I visited a feed mill that stacks its loads by hand and wants a four-axis palletizing robot arm. The mill runs two shifts and its own fitters do the repairs. They want to change a motor without stripping the arm, and to buy bearings from a catalogue.

**The work**
- 130 kg including the gripper, spread over up to 800 x 600 mm. Reach is 2,816 mm.
- The load stays level all the way and can be turned ±180°.
- Stations lie over 300° around the robot. At 1.6 to 2.2 m from its centre, the gripper's mounting face must work from 300 to 1,500 mm above the floor.
- The main axes need at least 90°/s and the gripper's turn 280°/s. Placing must repeat within ±0.5 mm.
- The load must not drop when power fails.

**The site**
- Indoors, in feed dust. The floor pad is 900 x 1,050 mm, with M20 anchors.
- No more than 1,100 kg. Their truck moves it between lines, on tines of 125 x 50 mm at 580 mm centres.
- Their grippers fit an ISO 9409-1-125-6-M10 flange and need 7 bar air at the wrist.
- Supply is 400 V three-phase, with 5.5 kW for the robot. The control cabinet is a separate job.

**Our side**
We expect to sell 300 a year as a mid-priced machine: it must pay back against hand stacking, but a cheap one that stops the line is no use to them. We are machine builders who machine and assemble. That volume won't repay permanent moulds for large pieces, and our fitters have hoists and a bench press, not an automated line.

# The design

## What the load asks of the arm

The payload weighs 130 x 9.81 = 1,275 N. If the wrist is kept level by links, its forward offset doesn't load the shoulder drive. The payload then asks 1,275 x 2.196 m = 2.8 kN m of the shoulder and 1,275 x 1.1 = 1.4 kN m of the elbow. With the arm's own weight I estimate 6.5 and at most 2.84 kN m, still to be tested.

Two links of 1,100 mm, a shoulder 400 mm ahead of the waist axis and a flange 220 mm ahead of the wrist give the reach: 400 + 1,100 sin 85° + 1,100 + 220 = 2,816 mm. The shoulder stands 662 mm above the floor. With the forearm at its limit of 20° above level, the flange reaches 1,745 mm at 2.2 m radius.

## Three choices that set the layout

| Choice | Taken | Rejected, and why |
|---|---|---|
| Keeping the load level | Two parallelograms, from turret to elbow to wrist | A powered wrist pitch holds 1,275 x 0.22 = 281 N m all day, and adds a motor, reducer, brake and cables |
| Driving the elbow | Motor and reducer at the elbow | A drive on the turret saves weight there, but over 140° of travel a 400 mm crank ends 20° from dead centre: 7.84 kN m / 0.137 m = 57 kN in its rod |
| Helping the shoulder | Spring balancer | A counterweight giving 3.2 kN m at 0.6 m weighs about 545 kg; the mass limit leaves about 215 kg, counting the balancer that it would replace |

The links lie at different depths, but the top rod shares some of the upper arm's. From the arm's middle, the forearm's beam lies within ±68 mm, the upper arm at 102 to 240, the top rod's bar at 197 to 239 and the rear rod's at 320 to 364.

## Balancing the shoulder

Two nested springs pull on a lug 260 mm from the shoulder axis. Together they give about 35 N/mm. With the arm 85° forward they pull 12.5 kN on a lever of 0.258 m, or 3.2 kN m.

The worst remainder comes near 50° forward: an estimated 3.85 kN m against 3.9 rated. The 0.05 left equals about 2.6 kg at the wrist, so the forearm and wrist housing are aluminium.

## Four drives

Each is a bought servo motor with brake and absolute encoder, on a cycloidal reducer whose own bearings carry the joint. The three big motors are alike, at 4.5 kW, 28.6 N m rated and 4,500 rpm at most, so the mill stocks one spare for three axes.

| Axis | Need | Reducer, rated / peak | Motor speed at full joint speed |
|---|---|---|---|
| Waist | Payload inertia 130 x 2.816² = 1,031 kg m²; 110°/s in 1 s takes 2.0 kN m, plus the arm | 3.14 / 7.84 kN m | 2,610 rpm |
| Shoulder | 3.85 kN m; 22.5 N m at the motor before losses | 3.9 / 9.7 kN m | 3,135 rpm |
| Elbow | At most 2.84 kN m; 16.6 N m at the motor before losses | 3.14 / 7.84 kN m | 2,990 rpm |
| Flange | Load 130 x (0.8² + 0.6²) / 12 = 10.8 kg m²; 330°/s in 0.3 s takes 208 N m | 412 / 1,029 N m | 3,135 rpm |

The waist motor stands 150 mm off centre and drives through a 24:96 gear pair, which leaves the middle free for cables. The reducer supplier must confirm the tilting moments.

Screw friction carries the joint torque. The flange joint is the tightest: six M12 at 65 kN, friction 0.15 and radius 28 mm hold 1.6 kN m against 1.03. Dowels only clock the links, so their holes are radial slots that can't fight the pilots.

## Links that must pass each other

The upper arm is a hollow iron box with 8 mm walls. Its weakest section has a modulus of about 350 cm³, so the shoulder's peak torque and the balancer together give up to (9.7 + 3.2) kN m / 350 cm³ = 37 MPa in bending.

The top rod's lever on the wrist is longest with the forearm 45° below level, and shrinks beyond that. At 120° below level it is 402 sin 15° = 104 mm, and the payload puts 281 / 0.104 = 2.7 kN in the rod. There the rod also crosses the elbow hub. A recess in its back leaves 4 mm to the hub's face.

The controller keeps the forearm between -120° and +20°. Polyurethane buffers meet at -120.5° and +20.7°, before the links reach dead centre.

The four rod pivots share one design: a shouldered pin, two 32006 taper bearings, a seal and a cap. The triangle at the elbow and the wrist each use two 32008.

## Making 300 a year

Sand patterns suit this volume and allow hollow sections. Welded links would need many shaped plates, then stress relief before boring. Castings get 1.2° of draft and 3 mm of stock on machined faces.

| Pieces | Material | Process |
|---|---|---|
| Base, turret and its ring, upper arm, triangle, rods, balancer barrel, head and eye | Ductile iron | Sand cast, milled |
| Forearm, wrist housing | Aluminium A356 | Cored sand casting, milled |
| Rod pins, triangle and wrist shafts, wrist sleeves | 42CrMo4 | Turned |
| Caps, other sleeves, cable tube, gland, spring plate, pinion washer, tool flange | Steel C45 | Turned, drilled |
| Stop block | Steel C45 | Milled |
| Waist gears | 16MnCr5 | Turned, hobbed, hardened |
| Trunnion and eye pins | 16MnCr5 | Turned, hardened, ground |
| Pull rod | Hardened shaft steel | Cut, tapped |
| Springs | Spring steel | Coiled, shot-peened |
| Covers, brackets, clamps, connector plate | Mild steel S235 | Laser-cut, bent where needed |
| Encoder battery board | FR4 | Etched, placed |

Motors, reducers, bearings, seals, sockets and buffers are bought.

## Cables and air through the joints

Motor cables and an 8 mm air hose rise through a fixed tube of 90 mm bore at the waist. Those for the elbow and beyond run inside the upper arm. The flange motor's cables and the air continue inside the forearm. Rubber-lined clips hold the loops at the joints, and the air ends at a union on the wrist. Slack in the base lets the connector plate be drawn out to change the encoder cell.

## Building and repairing it

The waist reducer, ring, turret and base go together first. Then come the shoulder drive, balancer, upper arm, forearm, wrist and links, and last the connector plate. The link bearings' outer rings are pressed in on the bench, with the eye on an anvil.

Two plugs and four outside screws release each motor once the arm is propped and, at the shoulder and elbow, the grease is drained. Its pinion or input gear comes away on the shaft.

The balancer's springs stay loaded at about 3.8 kN even at their longest. They need a press and a spacer before anyone opens it. Shear-off bolts close its head and end cover, so that the mill's fitters can only change it whole. A split spacer must come with the robot, for them to put on the rod before they draw the eye pin. It isn't in the model yet.

## Check against the brief

| Target | Verdict |
|---|---|
| 130 kg | To be tested; the shoulder's estimate is 3.85 of 3.9 kN m |
| 2,816 mm reach | Met |
| Level load, ±180° turn | Met; ±360° |
| 300° of stations | Met; 360° |
| 300 to 1,500 mm high at 1.6 to 2.2 m | Met; at least 1,745 mm at the top, and 300 mm takes the elbow only to between -37° and 2° of its -55° to 85° |
| 90 and 280°/s | Joints rated at 105°/s or more, and 330°/s; under full load to be tested, as 4.5 kW / 28.6 N m gives the big motors their rated torque only up to about 1,500 rpm. At 90°/s the shoulder needs 22.5 N m plus losses at 2,565 rpm, which the motor maker's torque curve must show first |
| ±0.5 mm | To be tested |
| Two shifts | Not shown; the life of reducers, bearings and moving cables has to be worked out from the mill's cycle |
| Load held without power | Brakes on all four motors; holding to be tested |
| Feed dust | Missed: the motors and plugs aren't specified for explosive dust. They must suit the dust zone that the mill's explosion assessment gives, perhaps at less power. The seals at the joints are to be tested. The balancer's vent has a filter, as the rod draws in up to 0.3 litres of air a stroke |
| Pad and M20 anchors | Met; 780 x 910 mm, eight 22 mm holes. The pull on the anchors is still to be calculated for the mill's floor |
| 1,100 kg | Met; 970 kg |
| Truck tines | Met for size; pockets 156 x 78 mm at 580 mm centres. Balance on the forks to be tested |
| Gripper flange, air | Met; six M10 on 125 mm, and unions for 10 bar against 7. The air union doesn't turn with the flange, so the gripper's hose needs slack |
| 400 V, 5.5 kW | Voltage met; draw missed without an energy store in the cabinet. The motors total 15.3 kW, and the shoulder alone can take 3.85 x 1.57 = 6.0 kW at 90°/s. The store's size for such peaks is to be worked out |
| Repairs by the mill | Motors met. Bearings partly met: those of the links and wrist are catalogue types that need a press, but those of the four driven joints come only with their reducers. Would the mill take whole reducers as spares? |
| Mid price | Not costed; neither is the payback against hand stacking, and both are needed before release |

These weak spots remain:
- The shoulder has almost no continuous margin. Before release its load must be recalculated from weighed parts; above 3.9 kN m it needs stronger springs or a larger reducer. If a balancer spring breaks, the standing load can exceed its rating, though not its peak. So the big motors' brakes are each specified at 43 N m: with no spring at all, the arm asks 6.5 kN m / 171 = 38 N m. The controller must also notice the break and stop the arm; how is still open.
- The buffers suit teaching speed or a released brake, not a full-speed run. After a hard hit, the wrist casting may have yielded at its corners and must be checked. Stopping a full-speed run with 130 kg is therefore missed. The sizes of buffers and corners for it have to be worked out, and may use up the shoulder's last 2.6 kg.
- The spring maker must confirm fatigue life.

The model that follows has neither motors and plugs for explosive dust nor buffers and wrist corners for a full-speed hit. We can't release the robot until these are settled. The cabinet is a separate job, but its energy store must be sized before release too, as the 5.5 kW stays missed without it.

design.py (build123d, millimetres) builds the pieces and their assembly, and ends with product, the parts list, where each made piece names the folder of its shop programs. Part 1 of 4:

FILE: design.py
"""Four-axis palletizing robot, 130 kg, 2816 mm reach.

The links are drawn from the side: x to the rear, y up, z ("depth") from the arm's middle plane to the robot's left.
"""
import functools
import math
from collections import defaultdict, namedtuple

from build123d import *


def polar(radius, angle, centre=(0, 0)):
    return centre[0] + radius * math.cos(math.radians(angle)), centre[1] + radius * math.sin(math.radians(angle))


def ring(count, across, start=0):
    """Points spaced evenly on a circle."""
    return [polar(across / 2, start + 360 * k / count) for k in range(count)]


def clusters(count, radius, pitch, start):
    """Three groups of points on a circle, as on a reducer's output."""
    return [polar(radius, start + 120 * g + pitch * (k - (count - 1) / 2)) for g in range(3) for k in range(count)]


def grid(wide, high, centre=(0, 0)):
    return [(centre[0] + i * wide / 2, centre[1] + j * high / 2) for i in (-1, 1) for j in (-1, 1)]


# ---- Axes and pose
SHOULDER = (-400, 662)
UPPER_ARM, FOREARM = 1100, 1100
TOOL_AHEAD, TOOL_BELOW = 220, 247.5
REAR_CRANK, FRONT_CRANK = polar(630, 31), polar(402, 135)
TRUNNION = (335, 698)
LUG_RADIUS, LUG_ANGLE = 260, -95  # the balancer's pin on the upper arm
LEAN, RAISE = 17, 14.5  # upper arm back from upright, forearm above level
BASE_TURN = -8  # the base on the floor
RANGES = {"waist": (-180, 180), "shoulder": (-85, 42), "elbow": (-55, 85), "flange": (-360, 360)}
ATTITUDE = (-120, 20)  # the controller's limit on shoulder + elbow, which is the forearm's angle above level
OVERRUN = (0.5, 0.7)  # from each end of that limit to its buffer
POSE = {"waist": -90 - BASE_TURN, "shoulder": LEAN, "elbow": RAISE - LEAN, "flange": 0}
PAYLOAD = 130
RATIOS = {"waist": -35.61, "shoulder": 171, "elbow": -171, "flange": 57}  # of the input gear against the case
RATINGS = {"waist": (3136, 7840, 110), "shoulder": (3900, 9700, 110), "elbow": (3136, 7840, 105), "flange": (412, 1029, 330)}  # N m rated and peak, degrees a second
POST = (SHOULDER[0] + REAR_CRANK[0], SHOULDER[1] + REAR_CRANK[1])
LUG = polar(LUG_RADIUS, LUG_ANGLE)
ELBOW = polar(UPPER_ARM, 90 - LEAN, SHOULDER)
WRIST = polar(FOREARM, 180 - RAISE, ELBOW)
EYE = polar(LUG_RADIUS, 90 - LEAN + LUG_ANGLE, SHOULDER)
SWING = math.degrees(math.atan2(TRUNNION[1] - EYE[1], TRUNNION[0] - EYE[0]))  # of the balancer

# ---- Shop
DRAFT, STOCK, FIT, PRESS, LEAD = 1.2, 3, 0.04, 0.02, 1  # degrees; on machined faces; off a shaft; on a pressed shaft; lead-in chamfer
SLIP = 0.25  # off a spigot that need not locate closely
PITCH = {3: 0.5, 4: 0.7, 5: 0.8, 6: 1, 8: 1.25, 10: 1.5, 12: 1.75, 16: 2, 20: 2.5}
CLEARANCE = {3: 3.4, 4: 4.5, 5: 5.5, 6: 6.6, 8: 9, 10: 11, 12: 13.5, 16: 17.5, 20: 22}
HEAD = {3: (5.5, 2.5), 4: (7, 3), 5: (8.5, 4), 6: (10, 5), 8: (13, 6), 10: (16, 8), 12: (18, 10), 16: (24, 14), 20: (30, 17)}  # ISO 4762: across, key

# ---- Drives. Along a drive's axis, z = 0 is the reducer's output face and the motor lies below it
Motor = namedtuple("Motor", "side flange pilot bolts screw shaft shaft_l key body brake length end_d end_screw socket_tilt")
BIG_MOTOR = Motor(180, 18, 114.3, 200, 12, 35, 65, (10, 8, 45, 5), 250, 315, 365, 170, (8, 60), 0)
SMALL_MOTOR = Motor(130, 12, 110, 145, 8, 22, 50, (6, 6, 32, 3.5), 120, 165, 201, 80, (6, 50), 90)
MOTOR_PILOT, SHAFT_SHOULDER, SHAFT_THREAD, KEY_PLAY = 4, 5, 22, 0.3
SOCKET_BLOCK, SOCKET_L, PLUG_L = 30, 12, 55
POWER_THREAD, SIGNAL_THREAD = 23, 17  # M23 and M17 motor sockets
MOTOR_RING, OUTPUT_RING, CORD, RING_GROOVE = 118, 32, 3, (2.5, 4)  # O-rings
THIN_CORD, THIN_GROOVE, CAP_RING_AT, TUBE_RING_AT = 1.5, (1.2, 2), -5, 15  # O-rings on the bearing caps and the cable tube
Reducer = namedtuple("Reducer", "flange spigot output bolts count screw front back end length motor_at holes dowel motor sleeve sun seal")
WAIST_GEAR = Reducer(440, 383, 300, 410, 24, 12, 25, 60, 105, 117, None, {16: ring(18, 250)}, polar(95, 10), BIG_MOTOR, 120, 130, None)
SHOULDER_GEAR = Reducer(370, 328, 290, 348, 24, 12, 30, 68, 100, 140, 220, {12: clusters(7, 114, 12.5, 60), 16: clusters(4, 82, 20, 60)}, (100, 0), BIG_MOTOR, 50, 30, (50, 72, 8))
ELBOW_GEAR = Reducer(325, 284, 250, 304, 16, 12, 47, 77, 105, 125, 205, {10: clusters(6, 111, 12.5, 0), 16: clusters(2, 85, 20, 0)}, (-100, 0), BIG_MOTOR, 50, 30, (50, 72, 8))
WRIST_GEAR = Reducer(190, 160, 130, 175, 16, 8, 9, 55, 68, 78, 143, {12: ring(6, 56)}, (0, 50), SMALL_MOTOR, 35, 20, (35, 52, 7))
OUTPUT_PILOT, OUTPUT_THREAD, DOWEL, DOWEL_L = 7, 30, 10, 24
DOWEL_SLOT = (DOWEL + FIT, 14)  # it points at the pilot, so that the dowel only clocks the link
CASE_SCREW, MOTOR_SCREW, CAP_SCREW = {"waist": 60, "shoulder": 60, "elbow": 50, "flange": 45}, {12: 40, 8: 25}, {4: 12, 6: 16}  # lengths
CASE_POCKET = 14  # of the wrist reducer's screws
GREASE_RADIUS, NIPPLE, DRAIN = 118, (10, 1), (12, 1.5)
ROOM_WALL, DRUM_POCKET = 16, 11
MODULE, PINION_TEETH, WHEEL_TEETH, BACKLASH = 2.5, 24, 96, 0.1
WAIST_MOTOR = (0, MODULE * (PINION_TEETH + WHEEL_TEETH) / 2)
WAIST_OUTPUT, WHEEL_FOOT, WHEEL_WIDE, WAIST_MOTOR_FACE = 225, 356, 22, 465  # heights
WHEEL_SCREWS, CENTRE_BEARING, TUBE_SEAL = ring(6, 152), (120, 150, 16), (100, 120, 12)
WHEEL_BORE, INPUT_FLANGE, PINION_HUB, PINION_WASHER = 110, (170, 12), 50, (44, 5)
TUBE_BORE, TUBE_COLLAR, TUBE_TOP = 90, (110, 6), 425
SEAT_DEPTH = 135  # output faces of shoulder and elbow

# ---- Base
BASE_HALF, BASE_FRONT, BASE_BOW, BASE_CORNER = 385, 355, 560, 25
BASE_WALL_TOP, BASE_TOP, BASE_CROWN, BASE_WALL = 218, 262, 296, 11
FOOT_H, SILL_H, SILL_FRONT = 40, 32, 408
FOOT = [(168, 300, 8), (386, 150, 8), (390, 405, 12), (348, 455, 12), (215, 455, 12), (172, 408, 12)]
FOOT_PAD = [(183, 398, 9), (203, 346, 9), (381, 234, 9), (385, 403, 9), (345, 449, 9), (218, 449, 9)]
ANCHORS, ANCHOR_HOLE = [(250, 415), (350, 290)], 22
JACK_HOLES, LOCATOR, LOCATOR_HOLE = [(265, 345), (355, 395)], (305, 385), 30  # M20 levelling threads; 30 H8
FORK_X, FORK_Z = (212, 368), (118, 196)
NOTCH_WIDE, NOTCH_FLOOR, NOTCH_BACK = 112, 138, 320
WELL_RADIUS, WELL_FLOOR, PAD_RADIUS, PAD_UNDER = 235, 222, 165, 192
BOX_FACE, BOX_Z, BOX_SIZE, BOX_MOUTH = 400, 122, (310, 160), (262, 116)  # connector box
BOX_SCREWS = [(x, y) for x in (-143, 0, 143) for y in (-69, 69)]

# ---- Turret ring and turret
RING_RADIUS, RING_FOOT, RING_TOP, RING_RIM, RING_WEB = 303, 268, 312, 266, 14
RING_SCREWS, RING_POCKET = ring(24, 560, 7.5), (32, 16)
SKIRT_RADIUS, SKIRT_WALL, DECK, DECK_T, TRAY_FOOT = 294, 11, 400, 13, 372
CENTRE_BOSS, CENTRE_BOSS_TOP, TOWER_RADIUS = 88, 414, 52
POST_IN, POST_OUT, POST_WEB, TRAY_ROUND = 274, 308, 12, 45
POST_WALL = [(-162, TRAY_FOOT, 8), (250, TRAY_FOOT, 12), (412, 700, 80), (150, 1090, 42), (108, 1020, 42), (112, 515, 130), (-112, 452, 35)]
POST_POCKET = [(0, 410, 10), (240, 410, 15), (318, 590, 15), (235, 690, 60), (300, 800, 15), (195, 935, 15), (132, 920, 15), (134, 498, 140), (0, 460, 10)]
MID_WALL = [(-285, DECK - 8, 8), (255, DECK - 8, 8), (425, 705, 75), (350, 800, 60), (-130, 796, 300), (-330, 845, 20), (-400, 600, 20)]
MID_WALL_DEPTH = (-6, 16)
ARCH = [(-112, DECK - 20, 8), (112, DECK - 20, 8), (112, 625, 100), (-112, 625, 100)]
EYE_WINDOW = [(-186, 632, 25), (-112, 632, 35), (-112, 742, 40), (-186, 742, 25)]
DRUM_RADIUS, DRUM_FRONT, DRUM_MOUTH, MOTOR_PAD = 210, 98, 189, 135
PEDESTAL = [(-298, 335, 6), (-204, 378, 6), (-204, 640, 6), (-425, 490, 6)]
PEDESTAL_DEPTH, PEDESTAL_POCKETS = (-60, 92), [[(-330, 408, 5), (-292, 408, 5), (-292, 474, 5), (-362, 449, 5)], [(-276, 408, 5), (-220, 408, 5), (-220, 538, 5), (-276, 485, 5)]]
TRAY_RIBS = (-105, 40, 180)
TRUNNION_BOSS, TRUNNION_SEAT, LOCK_BOSS = 76, 70, (250, 660)
STOP_ANGLE, STOP_RADIUS, BUFFER = 228.5, 246, (38, 16)  # the forward stop's face, seen from the shoulder

# ---- Upper arm
ARM_IN, ARM_FACE, ARM_NECK, ARM_PARTING, ARM_WALL = 102, 240, 210, 196, 8
SHOULDER_HUB, ELBOW_HUB, ARM_FLANK, ARM_STEP = 200, 165, 2350, (800, 845)
SHOULDER_DISH, ELBOW_DISH, DISH_FLOOR, DISH_BOSS, DISH_BOSS_TOP = 179, 141, 180, 60, 200
LUG_BOSS, LUG_IN, LUG_FACE, LUG_SEAT = 51, 188, 243, 44
HORN_ANGLE, HORN_TIP, HORN_TOP = 52, 305, 150
ARM_PORTS = [(400, 0), (770, -25)]
PORT, COVER, COVER_T, GROMMET = (84, 52), (124, 84), 2, (40, 32)
COVER_SCREWS = grid(106, 66)

# ---- Forearm
FOREARM_HUB, FOREARM_TIP, FOREARM_FLANK, FOREARM_HALF, FOREARM_WALL = 175, 76, 5400, 68, 11
FOREARM_SWEEP = [(-430, FOREARM_HALF, 500), (-190, 26, 100)]  # the face falls away toward the hub
LONG_SLOT, SHORT_SLOT = (-452, 205, 58), (-905, 112, 28)  # middle, length, width
TIP_FACE, TIP_BOSS = 72, 62
TIP_TUBE, TIP_CORE = 36, 15  # radii round the wrist's shaft
WRIST_SHANK = 42  # the shaft's middle, so that its bearing seats pass freely through the forearm and the sleeves
BLOCK_AT, BLOCK, BLOCK_SEAT, BLOCK_T, BLOCK_SCREWS = (-410, 64), 55, 135, 45, [(-13, 0), (13, 0)]
FOREARM_PORTS = [(-262, 20), (-930, 0)]

# ---- Wrist
CHEEK_IN, CHEEK_OUT, FORK_IN, FORK_OUT, FORK_BOSS = 122, 140, 78, 141, 58
WRIST_RADIUS, WRIST_PAD, WRIST_FOOT, WRIST_PIN_FACE = 100, 89, -150, 175
CHEEK_WEB = (-186, -162)  # front and back of the web that ties the far cheek to the drum, between the grease ports and the air outlet
RECESS_CORNER = (-200, 5, 50)  # the recess in the plate's back keeps away from the front edge above the drum
FLANGE_D, FLANGE_RIM, FLANGE_BOLTS, FLANGE_PILOT = 160, 18, 125, (80, 8)  # ISO 9409-1-125-6-M10

# ---- Pivots, rods and triangle
Taper = namedtuple("Taper", "bore od t cup shoulder roller count angle lean apex reach")  # shoulder: the least bore of what bears on the outer ring's thin end
SMALL_TAPER = Taper(30, 55, 17, 13, 52, 5.9, 19, 16, 14.06, -76.8, 87.4)  # 32006
BIG_TAPER = Taper(40, 68, 19, 14.5, 65, 6.6, 22, 13.86, 12.36, -114.3, 126.1)  # 32008
SMALL_NUT, BIG_NUT, NUT_PITCH = (30, 45, 7), (40, 58, 9), 1.5  # KM6, KM8
Pivot = namedtuple("Pivot", "taper nut seal gap collar sleeve face cap cap_t screw screws")  # from the host's face
ROD_PIVOT = Pivot(SMALL_TAPER, SMALL_NUT, (38, SMALL_TAPER.shoulder, 7), 3, 12, 6, 65, 78, 7, 4, ring(4, 66, 20))
TRIANGLE_PIVOT = Pivot(BIG_TAPER, BIG_NUT, (48, BIG_TAPER.shoulder, 8), 25, 36, 38, 125, 110, 14, 6, ring(4, 92, 45))
EYE_RADIUS, HOST_T = 45, 40
SHAFT_FLANGE, SHAFT_PILOT, SHAFT_SCREWS = (132, 16), (40, 8), ring(6, 102, 30)
WRIST_SEAL, WRIST_SLEEVE, WRIST_CAP, WRIST_CAP_SCREWS = (52, 68, 8), 24, (98, 8), ring(6, 84)
SHIM = (55, 68, 0.5)  # DIN 988; its thickness is chosen at assembly to preload the wrist's bearings
LEG_IN, LEG_OUT, LEG_HALF, TRIANGLE_HUB, WEB_DEPTH = 250, 302, 41, 62, (274, 286)
WEB_EDGE, WEB_BOW = [(-235, 268), (300, 232)], 900
WEB_SLOT = [(-48, 150, 17), (78, 128, 17)]
ROD_HALF, ROD_DEPTH, ROD_RIM, ROD_PANEL = 36, (320, 364), 9, 4
TOP_ROD_EDGES, TOP_ROD_DEPTH, TOP_ROD_HOST, TOP_ROD_BACK = (33, 104), (197, 239), 240, 138
PAD_AT, PAD, PAD_SEAT, PAD_SCREWS = (-36, -50), (64, 44, 24), 7, [(-18, 0), (18, 0)]  # the top rod's buffer
HUB_AT = -Vector(FRONT_CRANK).rotate(Axis.Z, ATTITUDE[0] - OVERRUN[0])  # the elbow's axis, seen from the top rod at its lower stop
HUB_PAD_AT, HUB_PAD_DEPTH = (round(HUB_AT.X), round(HUB_AT.Y + ELBOW_HUB + PAD[2])), 180  # a second buffer, behind the rod, lands on the elbow's hub
HUB_LUG, HUB_RELIEF = (110, 28), (250, 80)  # that buffer's lug, and the recess in the rod's back that the hub passes through

# ---- Balancer, along its own axis from the trunnions
BALANCER_DEPTH, BARREL_RADIUS, BARREL_BORE, BARREL_END = 150, 100, 92, 272
BARREL_NECK, BARREL_FACE, HEAD_FACE, HEAD_FLATS, HEAD_CORNER = -326, -350, -382, 220, 28
HEAD_SCREWS, HEAD_SPIGOT, GUIDE, BUSH = grid(168, 168), (188, 8), (66, 100), (40, 44, 40)
GLAND, GLAND_SCREWS, WIPER = (76, 9), ring(4, 62, 45), (40, 48, 5)
YOKE_HALF, YOKE_BOSS = 122, 45
NEEDLE_BEARING_BORE = 40  # shaft diameter, inside the needles
NEEDLE_BEARING_OD = 47  # outside diameter, once pressed in
NEEDLE_BEARING_L = 20  # width
NEEDLE_BEARING_NEEDLE = 2.5  # needle diameter
NEEDLE_BEARING_N = 41  # needles
NEEDLE_BEARING_WALL = 1.0  # cup wall
NEEDLE_SEAT = NEEDLE_BEARING_OD - FIT  # P7, which shrinks the cup to size
END_PLAY, CIRCLIP_GROOVE, STUD_L = 0.25, (37.5, 1.85), 60
TRUNNION_CAP, TRUNNION_SCREWS, TRUNNION_WALL = (142, 12), ring(6, 118, 30), 36
EYE_CAP, EYE_CAP_SCREWS, EYE_NECK, EYE_HALF = (86, 10), ring(4, 68, 45), 70, 28
PULL_ROD, PLATE_D, PLATE_T, PLATE_STEP = 634, 180, 20, 8
Spring = namedtuple("Spring", "wire outer coils free")
OUTER_SPRING, INNER_SPRING = Spring(18, 178, 12, 690), Spring(14, 136, 15, 665)  # shot-peened, of opposite hands; 35 N/mm, from 3.8 to 12.5 kN
STROKE = [-38, 220]
SPRING_SEAT = BARREL_FACE + HEAD_SPIGOT[1]
SPRING_FITTED = EYE_NECK + PULL_ROD - math.dist(EYE, TRUNNION) - SPRING_SEAT
END_HOLE, END_COVER, END_T, END_SCREWS = 100, 140, 3, ring(4, 122, 45)
VENT, VENT_L, VENT_AT = (10, 1), 6, (0, 30)  # the vent filter's thread; off the middle, where the spring plate's screw comes close

# ---- Hose brackets, connector plate and board
BRACKET_T, CLAMP_T, CLAMP_L, CLAMP_W, CLAMP_RADIUS, CLAMP_HOLES = 5, 3, 144, 48, 43, [(-61, 0), (61, 0)]
CLAMP_RISE = 7  # of the bow's centre
BAR_FOOT, BAR_RISE, BAR_END, BAR_WIDE, BAR_SCREWS = (-42, 54), 45, 216, 62, grid(36, 36, (-4, 0))
BAR_CLAMP = (BAR_END - CLAMP_L / 2, 0)
FLAG = [(-30, 8, 6), (30, 8, 6), (30, 135, 4), (-128, 135, 4), (-128, 85, 4), (-30, 85, 6)]
FLAG_SCREWS, FLAG_CLAMP = grid(30, 19, (0, 32)), (-49, 110)
PANEL_T, SOCKETS, SOCKET_CUT, SOCKET_SCREWS = 6, [(-62, 30), (62, 30)], (66, 35), grid(83, 32)  # size 10B housings
SOCKET_FLANGE, SOCKET_BACK, AIR_THREAD, AIR_LENGTH, LOCK_WASHER = 6, 20, (16, 1.5), (26, 16), 0.8
AIR_AT, EARTH_AT, BOARD_AT, CELL_CLIP = (-112, -12), (-112, -42), (62, -26), (-50, -44)
BOARD_PLUGS = [(-32, 0), *[(x, -12) for x in (-18, -3, 12, 27)]]  # the cell's, and one for each encoder
BOARD, BOARD_HOLES, STANDOFF = (96, 44, 1.6), grid(86, 34), 10
CLIP_BORE, TRUNK_BORE, CLIP_EAR, CLIP_TAB, CELL = 34, 64, 10, 2, (34, 61)  # P-clips; D cell
TRUNK_AT, WALL_CLIP_AT, WALL_CLIP_LEAN = (190, 112), (140, 520), 60  # where the harness is held below and above the waist

FLIP, UP = Rot(180, 0, 0), (Align.CENTER, Align.CENTER, Align.MIN)
SLOPE = math.tan(math.radians(DRAFT))


# ---- Places
def near(z, points=((0, 0),)):
    """Places on a face that looks along +z."""
    return [Pos(x, y, z) for x, y in points]


def far(z, points=((0, 0),)):
    """Places on a face that looks along -z."""
    return [Pos(x, y, z) * FLIP for x, y in points]


def side(point=(0, 0), angle=0, depth=0):
    """A link's frame in the product."""
    return Plane.XZ.location * Pos(*point, depth) * Rot(0, 0, angle)


PLAN = Rot(-90, 0, 0)  # seen from above, in a link that is drawn from the side
ALONG = Rot(0, 90, 0)  # z along the balancer
WAIST_FRAME = Pos(0, 0, WAIST_OUTPUT) * FLIP
WAIST_MOTOR_FRAME = Pos(*WAIST_MOTOR, WAIST_MOTOR_FACE) * FLIP * Rot(0, 0, -90)
SHOULDER_FRAME = Pos(*SHOULDER, SEAT_DEPTH)
ELBOW_FRAME = Pos(0, 0, SEAT_DEPTH) * Rot(0, 0, -90)
WRIST_FRAME = Pos(-TOOL_AHEAD, WRIST_FOOT - WRIST_GEAR.back, 0) * Rot(90, 0, 0) * Rot(0, 0, -90)
BOX_FRAME = Pos(0, BOX_FACE, BOX_Z) * Rot(-90, 0, 0) * Rot(0, 0, 180)
STOP_FRAME = Pos(*SHOULDER, 0) * Rot(0, 0, STOP_ANGLE) * Pos(STOP_RADIUS, BUFFER[1], 124) * Rot(90, 0, 0)
PAD_FRAME = Pos(*PAD_AT, TOP_ROD_BACK + PAD[1] / 2 + 2) * Rot(90, 0, 0)
HUB_PAD_FRAME = Pos(*HUB_PAD_AT, HUB_PAD_DEPTH) * Rot(90, 0, 0)
CLIP_AXIS, TRUNK_AXIS = ((-bore / 2 - CLIP_EAR, 0, bore / 2 + CLIP_TAB) for bore in (CLIP_BORE, TRUNK_BORE))  # from a clip's screw
BASE_CLIP = Pos(0, -TRUNK_AT[0], TRUNK_AT[1]) * FLIP * Pos(TRUNK_AXIS).inverse()
WALL_CLIPS = [Pos(way * WALL_CLIP_AT[0], WALL_CLIP_AT[1], MID_WALL_DEPTH[0]) * Rot(0, 0, 90 - way * (90 + WALL_CLIP_LEAN)) * FLIP * Pos(-CLIP_AXIS[0], 0, 0) for way in (1, -1)]
TURRET_CLIP = Pos(*SHOULDER, 0) * Pos(30 - CLIP_AXIS[0], DRUM_RADIUS + 8, -20) * PLAN
FOREARM_CLIP = Pos(70, -112, SEAT_DEPTH - ELBOW_GEAR.motor_at) * Rot(0, 0, 90) * FLIP
WRIST_CLIP, WRIST_AIR = Pos(-100, -62, -FORK_OUT) * Rot(0, 0, -90) * FLIP, Pos(-150, -100, -FORK_OUT) * FLIP
WAIST_GREASE = [(150, 70), (-150, 70)]
WRIST_GREASE = far(2 - WRIST_RADIUS, [(-TOOL_AHEAD, -90), (-TOOL_AHEAD, -112)])
TRUNNION_FACES = (BALANCER_DEPTH + YOKE_HALF + 3 + TRUNNION_WALL, BALANCER_DEPTH - YOKE_HALF - 3 - TRUNNION_WALL)
FLANGE_T = TOOL_BELOW + WRIST_FOOT - WRIST_GEAR.back


def grease_ports(frame, gear):
    return frame * far(-gear.motor_at, [polar(GREASE_RADIUS, 180), polar(GREASE_RADIUS, -90)])


def mirrored(points):
    return [(i * x, j * y) for x, y in points for i in (-1, 1) for j in (-1, 1)]


# ---- Outlines and cast forms
def belt(circles, shrink=0):
    """The outline that runs anticlockwise round circles (x, y, r); a negative r is a hollow."""
    circles = [(x, y, r - shrink) for x, y, r in circles]
    ways = [math.degrees(math.atan2(b[1] - a[1], b[0] - a[0]) + math.asin(max(-1, min(1, round((a[2] - b[2]) / math.dist(a[:2], b[:2]), 11)))))
            for a, b in zip(circles, circles[1:] + circles[:1])]
    arcs = []
    for (x, y, r), come, go in zip(circles, ways[-1:] + ways, ways):
        turn = (go - come) % 360 - 360 * (r < 0)
        arcs.append([Vector(*polar(r, come - 90 + turn * t, (x, y))) for t in (0, 0.5, 1)])
    edges = []
    for arc, after in zip(arcs, arcs[1:] + arcs[:1]):
        edges.append(Edge.make_three_point_arc(*arc))
        if (after[0] - arc[2]).length > 1e-3:
            edges.append(Edge.make_line(arc[2], after[0]))
    return Wire(edges)


def corners(points):
    """The circles that round an anticlockwise polygon's corners (x, y, r)."""
    circles = []
    for a, (x, y, r), b in zip(points[-1:] + points, points, points[1:] + points[:1]):
        come, go = Vector(x - a[0], y - a[1]).normalized(), Vector(b[0] - x, b[1] - y).normalized()
        centre = Vector(x, y) + (go - come).normalized() * (r / math.sqrt((1 + come.dot(go)) / 2))
        circles.append((centre.X, centre.Y, math.copysign(r, come.cross(go).Z)))
    return circles


def box_outline(wide, high, radius, centre=(0, 0)):
    return [(centre[0] + i * (wide / 2 - radius), centre[1] + j * (high / 2 - radius), radius) for i, j in ((-1, -1), (1, -1), (1, 1), (-1, 1))]


def waisted(first, second, length, flank):
    """Two hubs on the x axis, joined by hollow flanks."""
    x = (length ** 2 + (flank + first) ** 2 - (flank + second) ** 2) / (2 * length)
    y = math.copysign(math.sqrt((flank + first) ** 2 - x * x), length)
    return [(0, 0, first), (x, -y, -flank), (length, 0, second), (x, y, -flank)]


def slab(circles, low, high, parting=None, edge=(0, 0), shrink=0):
    """A cast form, widest at its parting and drafted both ways, with rounded lower and upper edges."""
    parting = low if parting is None else parting
    form = Solid.make_loft([Pos(0, 0, z) * belt(circles, shrink + abs(z - parting) * SLOPE) for z in sorted({low, min(max(parting, low), high), high})], ruled=True)
    for k, radius in zip((0, -1), edge):
        if radius:
            form = form.fillet(radius, form.faces().filter_by(Plane.XY).sort_by(Axis.Z)[k].edges())
    return form


def prism(circles, low, high):
    return Solid.extrude(Face(Pos(0, 0, low) * belt(circles)), (0, 0, high - low))


def spun(points):
    """A round form from its half section (r, z); a third number rounds that corner."""
    edges, last = [], Vector(points[0][0], 0, points[0][1])
    for a, p, b in zip(points, points[1:] + points[:1], points[2:] + points[:2]):
        here = Vector(p[0], 0, p[1])
        if len(p) > 2:
            come, go = (here - Vector(a[0], 0, a[1])).normalized(), (Vector(b[0], 0, b[1]) - here).normalized()
            back = p[2] * math.tan(math.acos(come.dot(go)) / 2)
            edges += [Edge.make_line(last, here - come * back), Edge.make_tangent_arc(here - come * back, come, here + go * back)]
            last = here + go * back
        else:
            edges.append(Edge.make_line(last, here))
            last = here
    return Solid.revolve(Face(Wire(edges)), 360, Axis.Z)


def boss(radius, low, high, parting=None, edge=2):
    """A round cast boss, drafted from its parting."""
    parting = low if parting is None else parting
    rim = [(radius - abs(z - parting) * SLOPE, z) for z in sorted({low, min(max(parting, low), high), high})]
    rim = [(*p, edge) if edge and p[1] in (low, high) and p[1] != parting else p for p in rim]
    return spun([(0, low), *rim, (0, high)])


def cored(radius, low, high, parting):
    """Cuts a cast hole, narrowest at the parting."""
    add(spun([(0, low), *[(radius + 1.5 * abs(z - parting) * SLOPE, z) for z in (low, parting, high)], (0, high)]), mode=Mode.SUBTRACT)


def side_cut(points, reach=400):
    """A form that runs across a link, from its outline (x, depth, r)."""
    return Rot(90, 0, 0) * prism(corners(points), -reach, reach)


def round_faces(form, radius):
    """Rounds the edges between a link's flanks and its two faces."""
    for way, r in zip((-1, 1), radius):
        flanks = [e for f in form.faces() if abs(f.normal_at().Z) < 0.1 for e in f.edges()]
        form = form.fillet(r, [e for f in form.faces() if way * f.normal_at().Z > 0.5 for e in f.edges() if e in flanks])
    return form


# ---- Machined features. Each cuts the piece that is being built, and is noted in CUTS for its program
CUTS = []


def machine(kind, places, tool, **sizes):
    add([place * tool for place in places], mode=Mode.SUBTRACT)
    CUTS.append(dict(kind=kind, places=places, **sizes))


def faced(places, shape, over=STOCK + 2):
    """A flat, within a diameter or an outline."""
    tool = prism(shape, 0, over) if isinstance(shape, list) else Solid.make_cylinder(shape / 2, over)
    machine("face", places, tool, shape=shape, over=over)


def bored(places, d, depth, through=False, lead=LEAD):
    """An H7 seat with its lead-in."""
    mouth = [(0, 1), (d / 2 + lead, 1), (d / 2 + lead, 0), (d / 2, -lead)] if lead else [(0, 1), (d / 2, 1)]
    machine("bore", places, spun([*mouth, (d / 2, -depth - through), (0, -depth - through)]), d=d, depth=depth, through=through, lead=lead)


def drill_form(steps, depth, through):
    return spun([(0, 1), *steps, (steps[-1][0], -depth), (0, -depth - (0 if through else 0.6 * steps[-1][0]))])


def drilled(places, d, depth, through=True):
    machine("drill", places, drill_form([(d / 2, 1)], depth + through, through), d=d, depth=depth, through=through)


def reamed(places, d, depth, through=False):
    steps = [(d / 2, 1)] if through else [(d / 2, 1), (d / 2, -depth), (d / 2 - 0.1, -depth)]
    machine("ream", places, drill_form(steps, depth + 2 - through, through), d=d, depth=depth, through=through)


def slotted(places, wide, long, depth):
    """A blind slot along x, with finished flanks."""
    shape = [(way * (long - wide) / 2, 0, wide / 2) for way in (-1, 1)]
    machine("slot", places, prism(shape, -depth, 1), shape=shape, wide=wide, depth=depth)


def tapped(places, d, depth, through=False, pitch=None):
    pitch = pitch or PITCH[d]
    steps = [(d / 2, 1)] if through else [(d / 2, 1), (d / 2, -depth), ((d - pitch) / 2, -depth)]
    machine("tap", places, drill_form(steps, depth + (1 if through else 2.5 * pitch), through), d=d, depth=depth, through=through, pitch=pitch)


def sunk(places, screw, thick):
    """Counterbored holes for cap screws."""
    across, deep = HEAD[screw][0] + (2 if screw > 6 else 1), head_room(screw)
    steps = [(across / 2, 1), (across / 2, -deep), (CLEARANCE[screw] / 2, -deep)]
    machine("sink", places, drill_form(steps, thick + 1, True), d=CLEARANCE[screw], depth=thick, through=True, across=across, deep=deep)


def head_room(screw):
    return screw + (1 if screw > 6 else 0.4)


def turned(section):
    """Revolves a half section (r, z); a third number chamfers that corner."""
    points = []
    for a, p, b in zip(section[-1:] + section, section, section[1:] + section[:1]):
        points += [tuple(p[k] + (q[k] - p[k]) * p[2] / math.dist(p[:2], q[:2]) for k in (0, 1)) for q in (a, b)] if len(p) > 2 else [p]
    with BuildSketch(Plane.XZ) as half:
        Polygon(*points, align=None)
    revolve(half.sketch, Axis.Z)
    CUTS.append(dict(kind="turn", section=points))


def grooved(root, crest, low, high, inside=False):
    add(spun([(root / 2, low), (crest / 2, low), (crest / 2, high), (root / 2, high)]), mode=Mode.SUBTRACT)
    CUTS.append(dict(kind="groove", root=root, crest=crest, low=low, high=high, inside=inside))


def ring_groove(d, z):
    """For a thin O-ring that seals in a bore of diameter d."""
    grooved(d - 2 * THIN_GROOVE[0], d + 1, z - THIN_GROOVE[1] / 2, z + THIN_GROOVE[1] / 2)


def threaded(d, tip, end):
    """A locknut's thread from the shaft's tip, with its relief."""
    way = math.copysign(1, end - tip)
    grooved(d - 2.4, d + 1, *sorted((end, end + way * 3.15)))
    CUTS.append(dict(kind="thread", d=d, pitch=NUT_PITCH, tip=tip, end=end))


def gear_outline(teeth):
    """Involute teeth of 20 degrees, one of them on +x."""
    pitch = MODULE * teeth / 2
    base, root, tip = pitch * math.cos(math.radians(20)), pitch - 1.25 * MODULE, pitch + MODULE
    involute = lambda r: math.sqrt(max((r / base) ** 2 - 1, 0)) - math.acos(min(base / r, 1))
    half = lambda r: math.degrees((math.pi * MODULE - BACKLASH) / (4 * pitch) + involute(pitch) - involute(r))
    radii = (max(base, root), pitch, tip)
    edges = []
    for k in range(teeth):
        at = lambda r, way, n=k: polar(r, 360 * n / teeth + way * half(r))
        edges += [Edge.make_three_point_arc(*(at(r, way) for r in radii)) for way in (-1, 1)]
        edges += [Edge.make_three_point_arc(at(tip, -1), at(tip, 0), at(tip, 1)), Edge.make_line(at(root, 1), at(root, -1, k + 1))]
        if base > root:
            edges += [Edge.make_line(at(root, way), at(base, way)) for way in (-1, 1)]
    return Face(Wire(edges))


def toothed(teeth, low, high):
    gaps = Face(Wire.make_circle(MODULE * (teeth / 2 + 2))) - gear_outline(teeth)
    extrude(Pos(0, 0, low) * gaps, high - low, dir=(0, 0, 1), mode=Mode.SUBTRACT)


# ---- Features that the joints share
def gear_room(gear, wide=None):
    """The cast room behind a reducer, with bosses for the motor's screws and the shaft's seal."""
    motor, mouth, floor = gear.motor, gear.spigot / 2 - 4, ROOM_WALL - gear.motor_at
    hole, wide = gear.sleeve / 2 + 1, wide or mouth - 3
    with BuildPart() as room:
        add(spun([(0, 8 - gear.back), (mouth, 8 - gear.back), (mouth, -gear.end - 4), (wide, -gear.end - 16), (wide, floor + 6), (wide - 6, floor),
                  (hole + 24, floor), (hole + 18, floor + 5), (hole, floor + 5), (hole, -gear.motor_at - 8), (0, -gear.motor_at - 8)]))
        with Locations(*ring(4, motor.bolts, 45)):
            add(boss(motor.screw + 3, floor - 1, floor + 1.9 * motor.screw, edge=0), mode=Mode.SUBTRACT)
    return room.part


def motor_seat(frame, motor, across):
    faced(frame * far(0), across)
    bored(frame * far(0), motor.pilot, MOTOR_PILOT + 1)
    tapped(frame * far(0, ring(4, motor.bolts, 45)), motor.screw, 2 * motor.screw + 1)


def reducer_seat(frame, gear, flat, pad):
    """Both ends of a gear room: for the reducer's case, and for the seal and the motor."""
    faced(frame * near(-gear.back), flat)
    bored(frame * near(-gear.back), gear.spigot, gear.end - gear.back + 2)
    tapped(frame * near(-gear.back, ring(gear.count, gear.bolts, 180 / gear.count)), gear.screw, 2 * gear.screw + 2)
    motor_seat(frame * Pos(0, 0, -gear.motor_at), gear.motor, pad)
    bored(frame * far(MOTOR_PILOT + 1 - gear.motor_at), gear.seal[1], gear.seal[2] + 1)
    bored(frame * far(MOTOR_PILOT + gear.seal[2] + 2 - gear.motor_at), gear.sleeve + 8, ROOM_WALL - gear.seal[2], through=True, lead=0)


def grease_holes(places, wall):
    for place, (d, pitch) in zip(places, (NIPPLE, DRAIN)):
        tapped([place], d, wall, through=True, pitch=pitch)


def dowel_slot(frame, gear):
    x, y = gear.dowel
    slotted([frame * Pos(x, y) * Rot(0, 0, math.degrees(math.atan2(y, x))) * FLIP], *DOWEL_SLOT, DOWEL_L / 2 + 1)


def output_seat(frame, gear, thick):
    """Pilot, dowel slot and screw holes of the link that a reducer drives."""
    bored(frame * far(-OUTPUT_PILOT), gear.output, OUTPUT_PILOT)
    dowel_slot(frame, gear)
    for screw, points in gear.holes.items():
        sunk(frame * near(thick, points), screw, thick)


def eye_boss(centre, radius, host, pivot, parting):
    """The cast eye for a pivot's bearings, over the face of the link that carries its pin."""
    low, high = host + pivot.gap - STOCK, host + pivot.face + STOCK
    with Locations(centre):
        add(boss(radius, low, high, parting))
        cored(pivot.seal[1] / 2 - 5, low, high, parting)


def bearing_eye(frame, pivot):
    """The stepped bore that takes a pair of bearings and their seal, and the cap's screws."""
    shoulder = pivot.collar + pivot.taper.t - pivot.taper.cup
    faced(frame * near(pivot.face), pivot.cap + 24)
    faced(frame * far(pivot.gap), pivot.cap + 24)
    bored(frame * near(pivot.face), pivot.taper.od - PRESS, pivot.face - shoulder)
    bored(frame * near(shoulder), pivot.seal[1], shoulder - pivot.gap, through=True, lead=0.3)
    tapped(frame * near(pivot.face, pivot.screws), pivot.screw, 2.5 * pivot.screw + 1)


def pin_seat(frame, deep=STOCK + 2):
    """The bore for a rod pin, and the flats for its collar and its nut."""
    faced(frame * near(0), 2 * EYE_RADIUS + 8)
    faced(frame * far(-HOST_T), SMALL_NUT[1] + 17, deep)
    bored(frame * near(0), SMALL_TAPER.bore, HOST_T, through=True)


def cable_ports(depth, points, wall):
    faced(far(depth, points), box_outline(COVER[0] + 24, COVER[1] + 24, 10), STOCK + 1)
    tapped([place * Pos(x, y) for place in far(depth, points) for x, y in COVER_SCREWS], 5, wall, through=True)


def port_pads(depth, points):
    for point in points:
        add(slab(box_outline(COVER[0] + 4, COVER[1] + 4, 12, point), depth - STOCK, depth + 5, depth + 5))
        add(prism(box_outline(*PORT, 16, point), depth - STOCK - 1, depth + 20), mode=Mode.SUBTRACT)


def pocket(circles, floor, mouth, edge=3):
    """Cuts a drafted recess with a rounded floor."""
    add(slab(circles, min(floor, mouth), max(floor, mouth), mouth, (edge, 0) if floor < mouth else (0, edge)), mode=Mode.SUBTRACT)


# ---- Base
def base_outline():
    x = BASE_HALF - BASE_CORNER
    y = math.sqrt((BASE_BOW - BASE_CORNER) ** 2 - x * x) - BASE_BOW + BASE_FRONT
    return [(-x, -y, BASE_CORNER), (0, BASE_BOW - BASE_FRONT, BASE_BOW), (x, -y, BASE_CORNER), (x, y, BASE_CORNER), (0, BASE_FRONT - BASE_BOW, BASE_BOW), (-x, y, BASE_CORNER)]


def base_shell(wall, low):
    """The barrel-shaped wall, and the roof that rises from it to a round crown."""
    foot, eaves = (Pos(0, 0, z) * belt(base_outline(), wall + (z - FOOT_H) * SLOPE) for z in (low, BASE_WALL_TOP - wall))
    on_crown = lambda p: Vector(p.X, p.Y).normalized() * (BASE_CROWN - wall / 3) + Vector(0, 0, BASE_TOP - wall * 1.1)
    crown = Wire([Edge.make_three_point_arc(*(on_crown(e @ t) for t in (0, 0.5, 1))) for e in eaves.edges()])
    shell = Solid.make_loft([foot, eaves, crown], ruled=True)
    return shell.fillet(8 if wall else 14, [e for e in shell.edges() if abs(e.center().Z - BASE_WALL_TOP + wall) < 0.01])


def quarters(points):
    """An outline in each corner of the base."""
    return [corners([(i * x, j * y, r) for x, y, r in points][::i * j]) for i in (1, -1) for j in (1, -1)]


@functools.cache
def base_casting():
    with BuildPart() as base:
        add(base_shell(0, -STOCK))
        add(Rot(0, 0, 90) * side_cut([(-SILL_FRONT, 4, 2), (SILL_FRONT, 4, 2), (SILL_FRONT - 1, SILL_H, 6), (BASE_FRONT - 40, SILL_H + 30, 2), (40 - BASE_FRONT, SILL_H + 30, 2), (1 - SILL_FRONT, SILL_H, 6)], 180))
        add([slab(foot, -STOCK, FOOT_H - 2, edge=(0, 3)) for foot in quarters(FOOT)])
        add([slab(pad, FOOT_H - 3, FOOT_H + STOCK) for pad in quarters(FOOT_PAD)])
        add(BOX_FRAME * prism(box_outline(*BOX_SIZE, 12), -90, STOCK))
        with BuildPart(mode=Mode.SUBTRACT):  # the hollow, less the reducer's well, the notch's back and the ribs
            add(base_shell(BASE_WALL, -STOCK - 2))
            add(spun([(0, PAD_UNDER), (PAD_RADIUS, PAD_UNDER, 6), (PAD_RADIUS + 20, WELL_FLOOR - 13, 10), (WELL_RADIUS + BASE_WALL, WELL_FLOOR - 13, 14), (WELL_RADIUS + BASE_WALL, BASE_TOP), (0, BASE_TOP)]), mode=Mode.SUBTRACT)
            add(prism(box_outline(NOTCH_WIDE + 2 * BASE_WALL, 80, 18, (0, BASE_WALL - NOTCH_BACK - 40)), NOTCH_FLOOR - BASE_WALL, BASE_TOP), mode=Mode.SUBTRACT)
            with Locations((-FORK_X[0] + 14, 0, FORK_Z[0] - 10), (FORK_X[0] - 14, 0, FORK_Z[0] - 10)):
                Box(10, 2 * BASE_FRONT, BASE_TOP, align=(Align.CENTER, Align.CENTER, Align.MIN), mode=Mode.SUBTRACT)
        add(spun([(0, WAIST_OUTPUT + STOCK), (WAIST_GEAR.output / 2 - 4, WAIST_OUTPUT + STOCK), (WAIST_GEAR.output / 2 - 4, WAIST_OUTPUT + OUTPUT_PILOT), (PAD_RADIUS, WAIST_OUTPUT + OUTPUT_PILOT, 3),
                  (PAD_RADIUS + 8, WELL_FLOOR, 5), (WELL_RADIUS, WELL_FLOOR, 5), (WELL_RADIUS + 1.5, BASE_TOP + 1), (0, BASE_TOP + 1)]), mode=Mode.SUBTRACT)
        add(BASE_CLIP * boss(14, BASE_CLIP.position.Z - WELL_FLOOR + 8, 0, edge=0))
        add(boss(TUBE_BORE / 2 + 1, PAD_UNDER - 1, BASE_TOP, edge=0), mode=Mode.SUBTRACT)
        add(fork_pockets(), mode=Mode.SUBTRACT)
        add(BOX_FRAME * prism(box_outline(*BOX_MOUTH, 10), -110, STOCK + 1), mode=Mode.SUBTRACT)
        pocket(box_outline(NOTCH_WIDE, 120, 12, (0, -NOTCH_BACK - 60)), NOTCH_FLOOR, BASE_TOP, 6)
    return base.part


def fork_pockets(reach=BASE_FRONT + 30):
    size = (FORK_X[1] - FORK_X[0], FORK_Z[1] - FORK_Z[0])
    return [Rot(90, 0, 0) * prism(box_outline(*size, 9, (way * sum(FORK_X) / 2, sum(FORK_Z) / 2)), -reach, reach) for way in (-1, 1)]


def make_base():
    with BuildPart() as base:
        add(base_casting())
        faced(far(0, [(-BASE_HALF / 2, 0), (BASE_HALF / 2, 0)]), box_outline(BASE_HALF + 30, 2 * FOOT[3][1] + 20, 10), STOCK + 1)
        for pad in quarters(FOOT_PAD):
            faced(near(FOOT_H), [(x, y, r + 1.5) for x, y, r in pad], STOCK + 1)
        drilled(far(0, mirrored(ANCHORS)), ANCHOR_HOLE, FOOT_H)
        tapped(far(0, mirrored(JACK_HOLES)), 20, FOOT_H + STOCK, through=True)
        bored(far(0, [(LOCATOR[0], LOCATOR[1]), (-LOCATOR[0], LOCATOR[1])]), LOCATOR_HOLE, FOOT_H, through=True)
        output_seat(WAIST_FRAME, WAIST_GEAR, WAIST_OUTPUT - PAD_UNDER)
        bored(near(WAIST_OUTPUT), *TUBE_COLLAR)
        tapped([BASE_CLIP], 6, 10)
        faced([BOX_FRAME], box_outline(BOX_SIZE[0] + 4, BOX_SIZE[1] + 4, 10), STOCK + 1)
        tapped(BOX_FRAME * near(0, BOX_SCREWS), 6, 14)
        tapped(side(depth=NOTCH_BACK + 2) * near(0, [(-22, NOTCH_FLOOR + 32), (22, NOTCH_FLOOR + 32)]), 8, BASE_WALL + 3, through=True)  # for a travel stop
    return base.part


# ---- Turret
@functools.cache
def turret_ring_casting():
    seat, bore = WAIST_OUTPUT + WAIST_GEAR.back, WAIST_GEAR.spigot / 2 - STOCK
    top, web = RING_TOP + STOCK, RING_TOP - RING_WEB
    with BuildPart() as part:
        add(spun([(bore, top), (bore + 1, seat - STOCK), (WAIST_GEAR.flange / 2, seat - STOCK), (WAIST_GEAR.flange / 2 + 4, web, 5),
                  (RING_RIM - 4, web, 5), (RING_RIM - 2, RING_FOOT, 3), (RING_RADIUS - 1, RING_FOOT, 3), (RING_RADIUS, top)]))
    return part.part


def make_turret_ring():
    gear, seat = WAIST_GEAR, WAIST_OUTPUT + WAIST_GEAR.back
    with BuildPart() as part:
        add(turret_ring_casting())
        faced(near(RING_TOP), 2 * RING_RADIUS + 20)
        faced(far(seat), gear.flange + 12)
        bored(far(seat), gear.spigot + SLIP, RING_TOP - seat, through=True)
        faced([Rot(0, 0, math.degrees(math.atan2(y, x))) * Pos(math.hypot(x, y), 0, RING_FOOT + RING_POCKET[1]) * FLIP for x, y in RING_SCREWS],
              box_outline(52, RING_POCKET[0], 11, (15, 0)), RING_POCKET[1] + 1)
        drilled(near(RING_TOP, RING_SCREWS), CLEARANCE[12], RING_TOP - RING_FOOT - RING_POCKET[1])
        tapped(near(RING_TOP, ring(gear.count, gear.bolts, 180 / gear.count)), gear.screw, RING_TOP - seat, through=True)
    return part.part

@functools.cache
def turret_casting():
    foot, ceiling, cheek = RING_TOP - STOCK, DECK - DECK_T, SEAT_DEPTH - SHOULDER_GEAR.back
    motor_face, room, lining = SEAT_DEPTH - SHOULDER_GEAR.motor_at, WAIST_GEAR.spigot / 2 - 4, SKIRT_RADIUS - SKIRT_WALL
    with BuildPart() as turret:
        with BuildPart():  # the post wall, which curls under into the tray
            add(slab(corners(POST_WALL), POST_IN, POST_OUT, edge=(3, 6)))
            pocket(corners(POST_POCKET), POST_OUT - POST_WEB, POST_IN - 1, 5)
            add(prism(corners([(-150, TRAY_FOOT + 0.5, 4), (246, TRAY_FOOT + 0.5, 4), (258, DECK - 1, 4), (-138, DECK - 1, 4)]), 100, POST_OUT - 8))
            add(Rot(0, -90, 0) * prism(corners([(0, TRAY_FOOT + 1, 1), (POST_OUT + 0.5, TRAY_FOOT + 1, TRAY_ROUND), (POST_OUT + 0.5, 1200, 1), (0, 1200, 1)]), -500, 500), mode=Mode.INTERSECT)
        add(PLAN * spun([(0, foot), (SKIRT_RADIUS, foot), (SKIRT_RADIUS, DECK, 10), (0, DECK)]))
        for x in TRAY_RIBS:
            add(Pos(x, 0, 0) * Rot(0, -90, 0) * prism(corners([(200, RING_TOP + 8, 2), (max(math.sqrt(SKIRT_RADIUS ** 2 - x * x), 262) + 6, RING_TOP + 8, 4), (298, DECK - 4, 2), (200, DECK - 4, 2)]), -7, 7))
        add(slab(corners(MID_WALL), *MID_WALL_DEPTH, 0, (4, 4)).cut(prism(corners(ARCH), -50, 50), prism(corners(EYE_WINDOW), -50, 50)))
        add(slab(corners(PEDESTAL), *PEDESTAL_DEPTH, 0, (3, 3)))
        for outline in PEDESTAL_POCKETS:
            pocket(corners(outline), MID_WALL_DEPTH[1] + 1, PEDESTAL_DEPTH[1] + 1, 2)
            pocket(corners(outline), MID_WALL_DEPTH[0] - 1, PEDESTAL_DEPTH[0] - 1, 2)
        add(Pos(0, 785, 0) * side_cut([(-270, 4, 3), (-40, 4, 3), (-40, 18, 3), (-130, 30, 150), (-270, 90, 3)], 9))  # gusset
        with Locations(SHOULDER):  # the drum, and the horn of the forward stop
            add(spun([(0, motor_face - STOCK), (MOTOR_PAD, motor_face - STOCK), (MOTOR_PAD + 1, motor_face + 3), (DRUM_RADIUS - 2, motor_face + 3, 22), (DRUM_RADIUS, 0), (DRUM_RADIUS - 2, DRUM_FRONT - 2), (DRUM_RADIUS - 4, DRUM_FRONT), (0, DRUM_FRONT)]))
            add(Rot(0, 0, STOP_ANGLE) * slab(corners([(180, BUFFER[1] + 6, 5), (266, BUFFER[1] + 6, 5), (258, 76, 5), (170, 80, 5)]), 30, DRUM_FRONT - 3, edge=(3, 3)))
            add(Rot(0, 0, STOP_ANGLE) * slab(corners([(222, BUFFER[1] + 1, 5), (270, BUFFER[1] + 1, 5), (261, 78, 5), (218, 72, 5)]), 70, 148, edge=(3, 3)))
            add(spun([(0, cheek + STOCK), (DRUM_MOUTH, cheek + STOCK), (DRUM_MOUTH + 1, DRUM_FRONT + 1), (0, DRUM_FRONT + 1)]), mode=Mode.SUBTRACT)
        add([TURRET_CLIP * boss(16, -18, 0, edge=0), STOP_FRAME * boss(BUFFER[0] / 2 + 1, -8, 0, edge=0)])
        add(SHOULDER_FRAME * gear_room(SHOULDER_GEAR, DRUM_RADIUS - 14), mode=Mode.SUBTRACT)
        with Locations(TRUNNION):
            add(boss(TRUNNION_BOSS, TRUNNION_FACES[0] - TRUNNION_WALL, TRUNNION_FACES[0] + STOCK, POST_IN + 8, 0))
            add(boss(TRUNNION_BOSS, TRUNNION_FACES[1] - STOCK, TRUNNION_FACES[1] + TRUNNION_WALL, 0, 0))
            Cylinder(TRUNNION_SEAT / 2 - 5, 4 * POST_OUT, mode=Mode.SUBTRACT)
        add(Pos(*POST) * boss(EYE_RADIUS, POST_OUT - HOST_T - STOCK, POST_OUT + STOCK, POST_IN + 8, 0))
        add(Pos(*LOCK_BOSS) * boss(17, POST_IN + 2, POST_OUT + 6, POST_IN + 2, 3))
        with Locations(PLAN):  # the waist motor's tower, the boss round the cable tube, and the rooms under the deck
            add(Pos(*WAIST_MOTOR) * boss(TOWER_RADIUS + 4, DECK - 5, WAIST_MOTOR_FACE - 10, edge=0))
            add(prism(box_outline(BIG_MOTOR.side + 4, BIG_MOTOR.side + 4, 18, WAIST_MOTOR), WAIST_MOTOR_FACE - 36, WAIST_MOTOR_FACE + STOCK))
            add([Pos(*point) * boss(16, DECK - 5, DECK + 4 + STOCK, edge=0) for point in WAIST_GREASE])
            add(spun([(0, foot - 1), (room, foot - 1), (room, ceiling - 4), (room - 4, ceiling), (0, ceiling)]), mode=Mode.SUBTRACT)
            add(spun([(room + 16, foot - 1), (lining, foot - 1), (lining, ceiling - 6), (lining - 6, ceiling), (room + 22, ceiling), (room + 16, ceiling - 6)]).cut(
                *[Pos(*point) * boss(13, foot - 2, RING_TOP + 40, edge=0) for point in RING_SCREWS]), mode=Mode.SUBTRACT)
            add(spun([(0, ceiling - 5), (CENTRE_BOSS, ceiling - 5), (CENTRE_BOSS, CENTRE_BOSS_TOP - 3), (CENTRE_BOSS - 3, CENTRE_BOSS_TOP), (0, CENTRE_BOSS_TOP)]))
            add(Pos(0, 0, DECK) * Solid.make_cylinder(TUBE_SEAL[1] / 2 - 5, 60, Plane.XY.offset(-30)), mode=Mode.SUBTRACT)
            add(Pos(*WAIST_MOTOR, ceiling - 6) * Solid.make_cylinder(36, 100), mode=Mode.SUBTRACT)
    return turret.part


def make_turret():
    bearing_foot, bearing_top = DECK - DECK_T - 5, WHEEL_FOOT + WHEEL_WIDE + 2 + CENTRE_BEARING[2]
    with BuildPart() as turret:
        add(turret_casting())
        faced(PLAN * far(RING_TOP), 2 * SKIRT_RADIUS + 20, STOCK + 1)
        bored(PLAN * far(RING_TOP), WAIST_GEAR.spigot, WAIST_OUTPUT + WAIST_GEAR.end + 2 - RING_TOP)
        bored(PLAN * far(bearing_foot), CENTRE_BEARING[1], bearing_top - bearing_foot)
        bored(PLAN * far(bearing_top), CENTRE_BEARING[1] - 10, 2, lead=0)
        bored(PLAN * far(bearing_top + 2), TUBE_SEAL[1], CENTRE_BOSS_TOP - bearing_top - 2, through=True)
        tapped(PLAN * far(RING_TOP, RING_SCREWS), 12, 26)
        motor_seat(PLAN * WAIST_MOTOR_FRAME, BIG_MOTOR, box_outline(BIG_MOTOR.side + 20, BIG_MOTOR.side + 20, 10))
        faced(PLAN * near(DECK + 4, WAIST_GREASE), 36)
        grease_holes(PLAN * near(DECK + 4, WAIST_GREASE), DECK_T + 4)
        reducer_seat(SHOULDER_FRAME, SHOULDER_GEAR, 2 * DRUM_MOUTH - 2, 2 * MOTOR_PAD + 20)
        grease_holes(grease_ports(SHOULDER_FRAME, SHOULDER_GEAR), ROOM_WALL)
        for face in (near(TRUNNION_FACES[0], [TRUNNION])[0], far(TRUNNION_FACES[1], [TRUNNION])[0]):
            faced([face], 2 * TRUNNION_BOSS + 2)
            bored([face], TRUNNION_SEAT, TRUNNION_WALL, through=True)
            tapped(face * near(0, TRUNNION_SCREWS), 8, 20)
        pin_seat(Pos(*POST, POST_OUT))
        tapped(near(POST_OUT + 6, [LOCK_BOSS]), 16, POST_OUT + 4 - POST_IN, through=True)  # for the transport lock
        tapped([TURRET_CLIP, *WALL_CLIPS], 6, 13)
        tapped([STOP_FRAME], 8, 18)
    return turret.part


# ---- Upper arm
def arm_form(wall):
    face, neck = ARM_FACE - wall, ARM_NECK - wall
    form = slab(waisted(SHOULDER_HUB, ELBOW_HUB, UPPER_ARM, ARM_FLANK), ARM_IN + wall, face + 5, ARM_PARTING, shrink=wall)
    form -= side_cut([(-300, face, 1), (ARM_STEP[0] - wall / 3, face, 40), (ARM_STEP[1] - wall / 3, neck, 40), (1400, neck, 1), (1400, 300, 1), (-300, 300, 1)])
    return round_faces(form.solid(), (4, 4) if wall else (6, 11))


def arm_room(more=0):
    """The hollow between the hubs."""
    with BuildPart() as room:
        add(arm_form(ARM_WALL - more))
        Cylinder(SHOULDER_HUB - 3 - more, 600, mode=Mode.SUBTRACT)
        with Locations((UPPER_ARM, 0)):
            Cylinder(ELBOW_HUB - 4 - more, 600, mode=Mode.SUBTRACT)
        with Locations((UPPER_ARM / 2 + 15, 0)):
            Box(UPPER_ARM - 220 + 2 * more, 600, 600, mode=Mode.INTERSECT)
    return room.part


@functools.cache
def upper_arm_casting():
    recess = SEAT_DEPTH - OUTPUT_PILOT
    with BuildPart() as arm:
        add(arm_form(0))
        add(Rot(0, 0, LUG_ANGLE) * slab([(0, 0, SHOULDER_HUB - 8), (*polar(305, -33), -110), (LUG_RADIUS, 0, LUG_BOSS), (*polar(305, 33), -110)], LUG_IN, ARM_FACE - 0.5, ARM_PARTING, (4, 6)))
        add(Pos(*LUG) * boss(EYE_CAP[0] / 2 + 1, ARM_FACE - 5, LUG_FACE + STOCK, edge=0))
        add(slab(horn_outline(), ARM_IN + 3, HORN_TOP, HORN_TOP, (3, 0)))
        add(arm_room(), mode=Mode.SUBTRACT)
        add(spun([(0, DISH_BOSS_TOP + STOCK), (DISH_BOSS, DISH_BOSS_TOP + STOCK), (DISH_BOSS + 3, DISH_FLOOR, 3), (130, DISH_FLOOR, 10), (150, recess + 16, 10), (SHOULDER_DISH - 4, recess + 16, 10),
                  (SHOULDER_DISH, ARM_FACE, 4), (SHOULDER_DISH + 6, ARM_FACE + 0.2), (SHOULDER_DISH + 6, ARM_FACE + 9), (0, ARM_FACE + 9)]), mode=Mode.SUBTRACT)
        add(Pos(UPPER_ARM, 0) * spun([(0, DISH_FLOOR + STOCK), (SHAFT_FLANGE[0] / 2, DISH_FLOOR + STOCK), (SHAFT_FLANGE[0] / 2 + 1, DISH_FLOOR - 2), (ELBOW_DISH - 3, DISH_FLOOR - 2, 10),
                                      (ELBOW_DISH, ARM_NECK + 1), (0, ARM_NECK + 1)]), mode=Mode.SUBTRACT)
        for x, gear, radius in ((0, SHOULDER_GEAR, DRUM_MOUTH - 1), (UPPER_ARM, ELBOW_GEAR, ELBOW_GEAR.spigot / 2 + 6)):
            add(Pos(x, 0) * spun([(0, ARM_IN - 1), (radius + 1, ARM_IN - 1), (radius, recess, 3), (gear.output / 2 - 4, recess), (gear.output / 2 - 5, SEAT_DEPTH - STOCK), (0, SEAT_DEPTH - STOCK)]), mode=Mode.SUBTRACT)
        port_pads(ARM_IN - 2, ARM_PORTS)
    return arm.part


def horn_outline():
    """The lug that meets the turret's buffer."""
    return corners([(*polar(200, HORN_ANGLE), 4), (262, 130, 4), (262, 205, 6), (*polar(HORN_TIP, HORN_ANGLE), 6)])


def make_upper_arm():
    elbow = [(UPPER_ARM, 0)]
    with BuildPart() as arm:
        add(upper_arm_casting())
        output_seat(Pos(0, 0, SEAT_DEPTH), SHOULDER_GEAR, DISH_FLOOR - SEAT_DEPTH)
        output_seat(Pos(UPPER_ARM, 0, SEAT_DEPTH), ELBOW_GEAR, DISH_FLOOR - 2 - SEAT_DEPTH)
        faced(near(DISH_BOSS_TOP), 2 * DISH_BOSS + 8)
        tapped(Rot(0, 0, LUG_ANGLE) * near(DISH_BOSS_TOP, BAR_SCREWS), 6, 14)
        faced(near(DISH_FLOOR, elbow), SHAFT_FLANGE[0] + 6)
        bored(near(DISH_FLOOR, elbow), SHAFT_PILOT[0], SHAFT_PILOT[1] + 1)
        tapped(Pos(UPPER_ARM, 0) * near(DISH_FLOOR, SHAFT_SCREWS), 10, 24)
        faced(near(LUG_FACE, [LUG]), EYE_CAP[0] + 8)
        bored(near(LUG_FACE, [LUG]), LUG_SEAT, LUG_FACE - LUG_IN, through=True)
        tapped(Pos(*LUG) * near(LUG_FACE, EYE_CAP_SCREWS), 6, 16)
        cable_ports(ARM_IN - 2, ARM_PORTS, ARM_WALL + 2)
    return arm.part


# ---- Forearm
def forearm_form(wall):
    (x0, d0, r0), (x1, d1, r1) = FOREARM_SWEEP
    form = slab(waisted(FOREARM_HUB, FOREARM_TIP, -FOREARM, FOREARM_FLANK), wall - FOREARM_HALF, FOREARM_HALF + 5, 0, shrink=wall)
    form -= side_cut([(-1300, d0 - wall, 1), (x0, d0 - wall, r0), (x1, d1 - wall, r1), (300, d1 - wall, 1), (300, 200, 1), (-1300, 200, 1)])
    return round_faces(form.solid(), (5, 5) if wall else (10, 10))


def forearm_room(more=0):
    with BuildPart() as room:
        add(forearm_form(FOREARM_WALL - more))
        Cylinder(FOREARM_HUB - 3 - more, 300, mode=Mode.SUBTRACT)
        with Locations((-FOREARM, 0)):
            Cylinder(TIP_TUBE - more, 300, mode=Mode.SUBTRACT)
        with Locations((more - 108, 0)):
            Box(2 * FOREARM, 500, 300, align=(Align.MAX, Align.CENTER, Align.CENTER), mode=Mode.INTERSECT)
    return room.part


def forearm_slots(reach=FOREARM_HALF + 5):
    slot = lambda x, length, wide: [(x - (length - wide) / 2, 0, wide / 2), (x + (length - wide) / 2, 0, wide / 2)]
    return [prism(slot(*LONG_SLOT), -reach, reach), prism(slot(*SHORT_SLOT), 0, reach)]
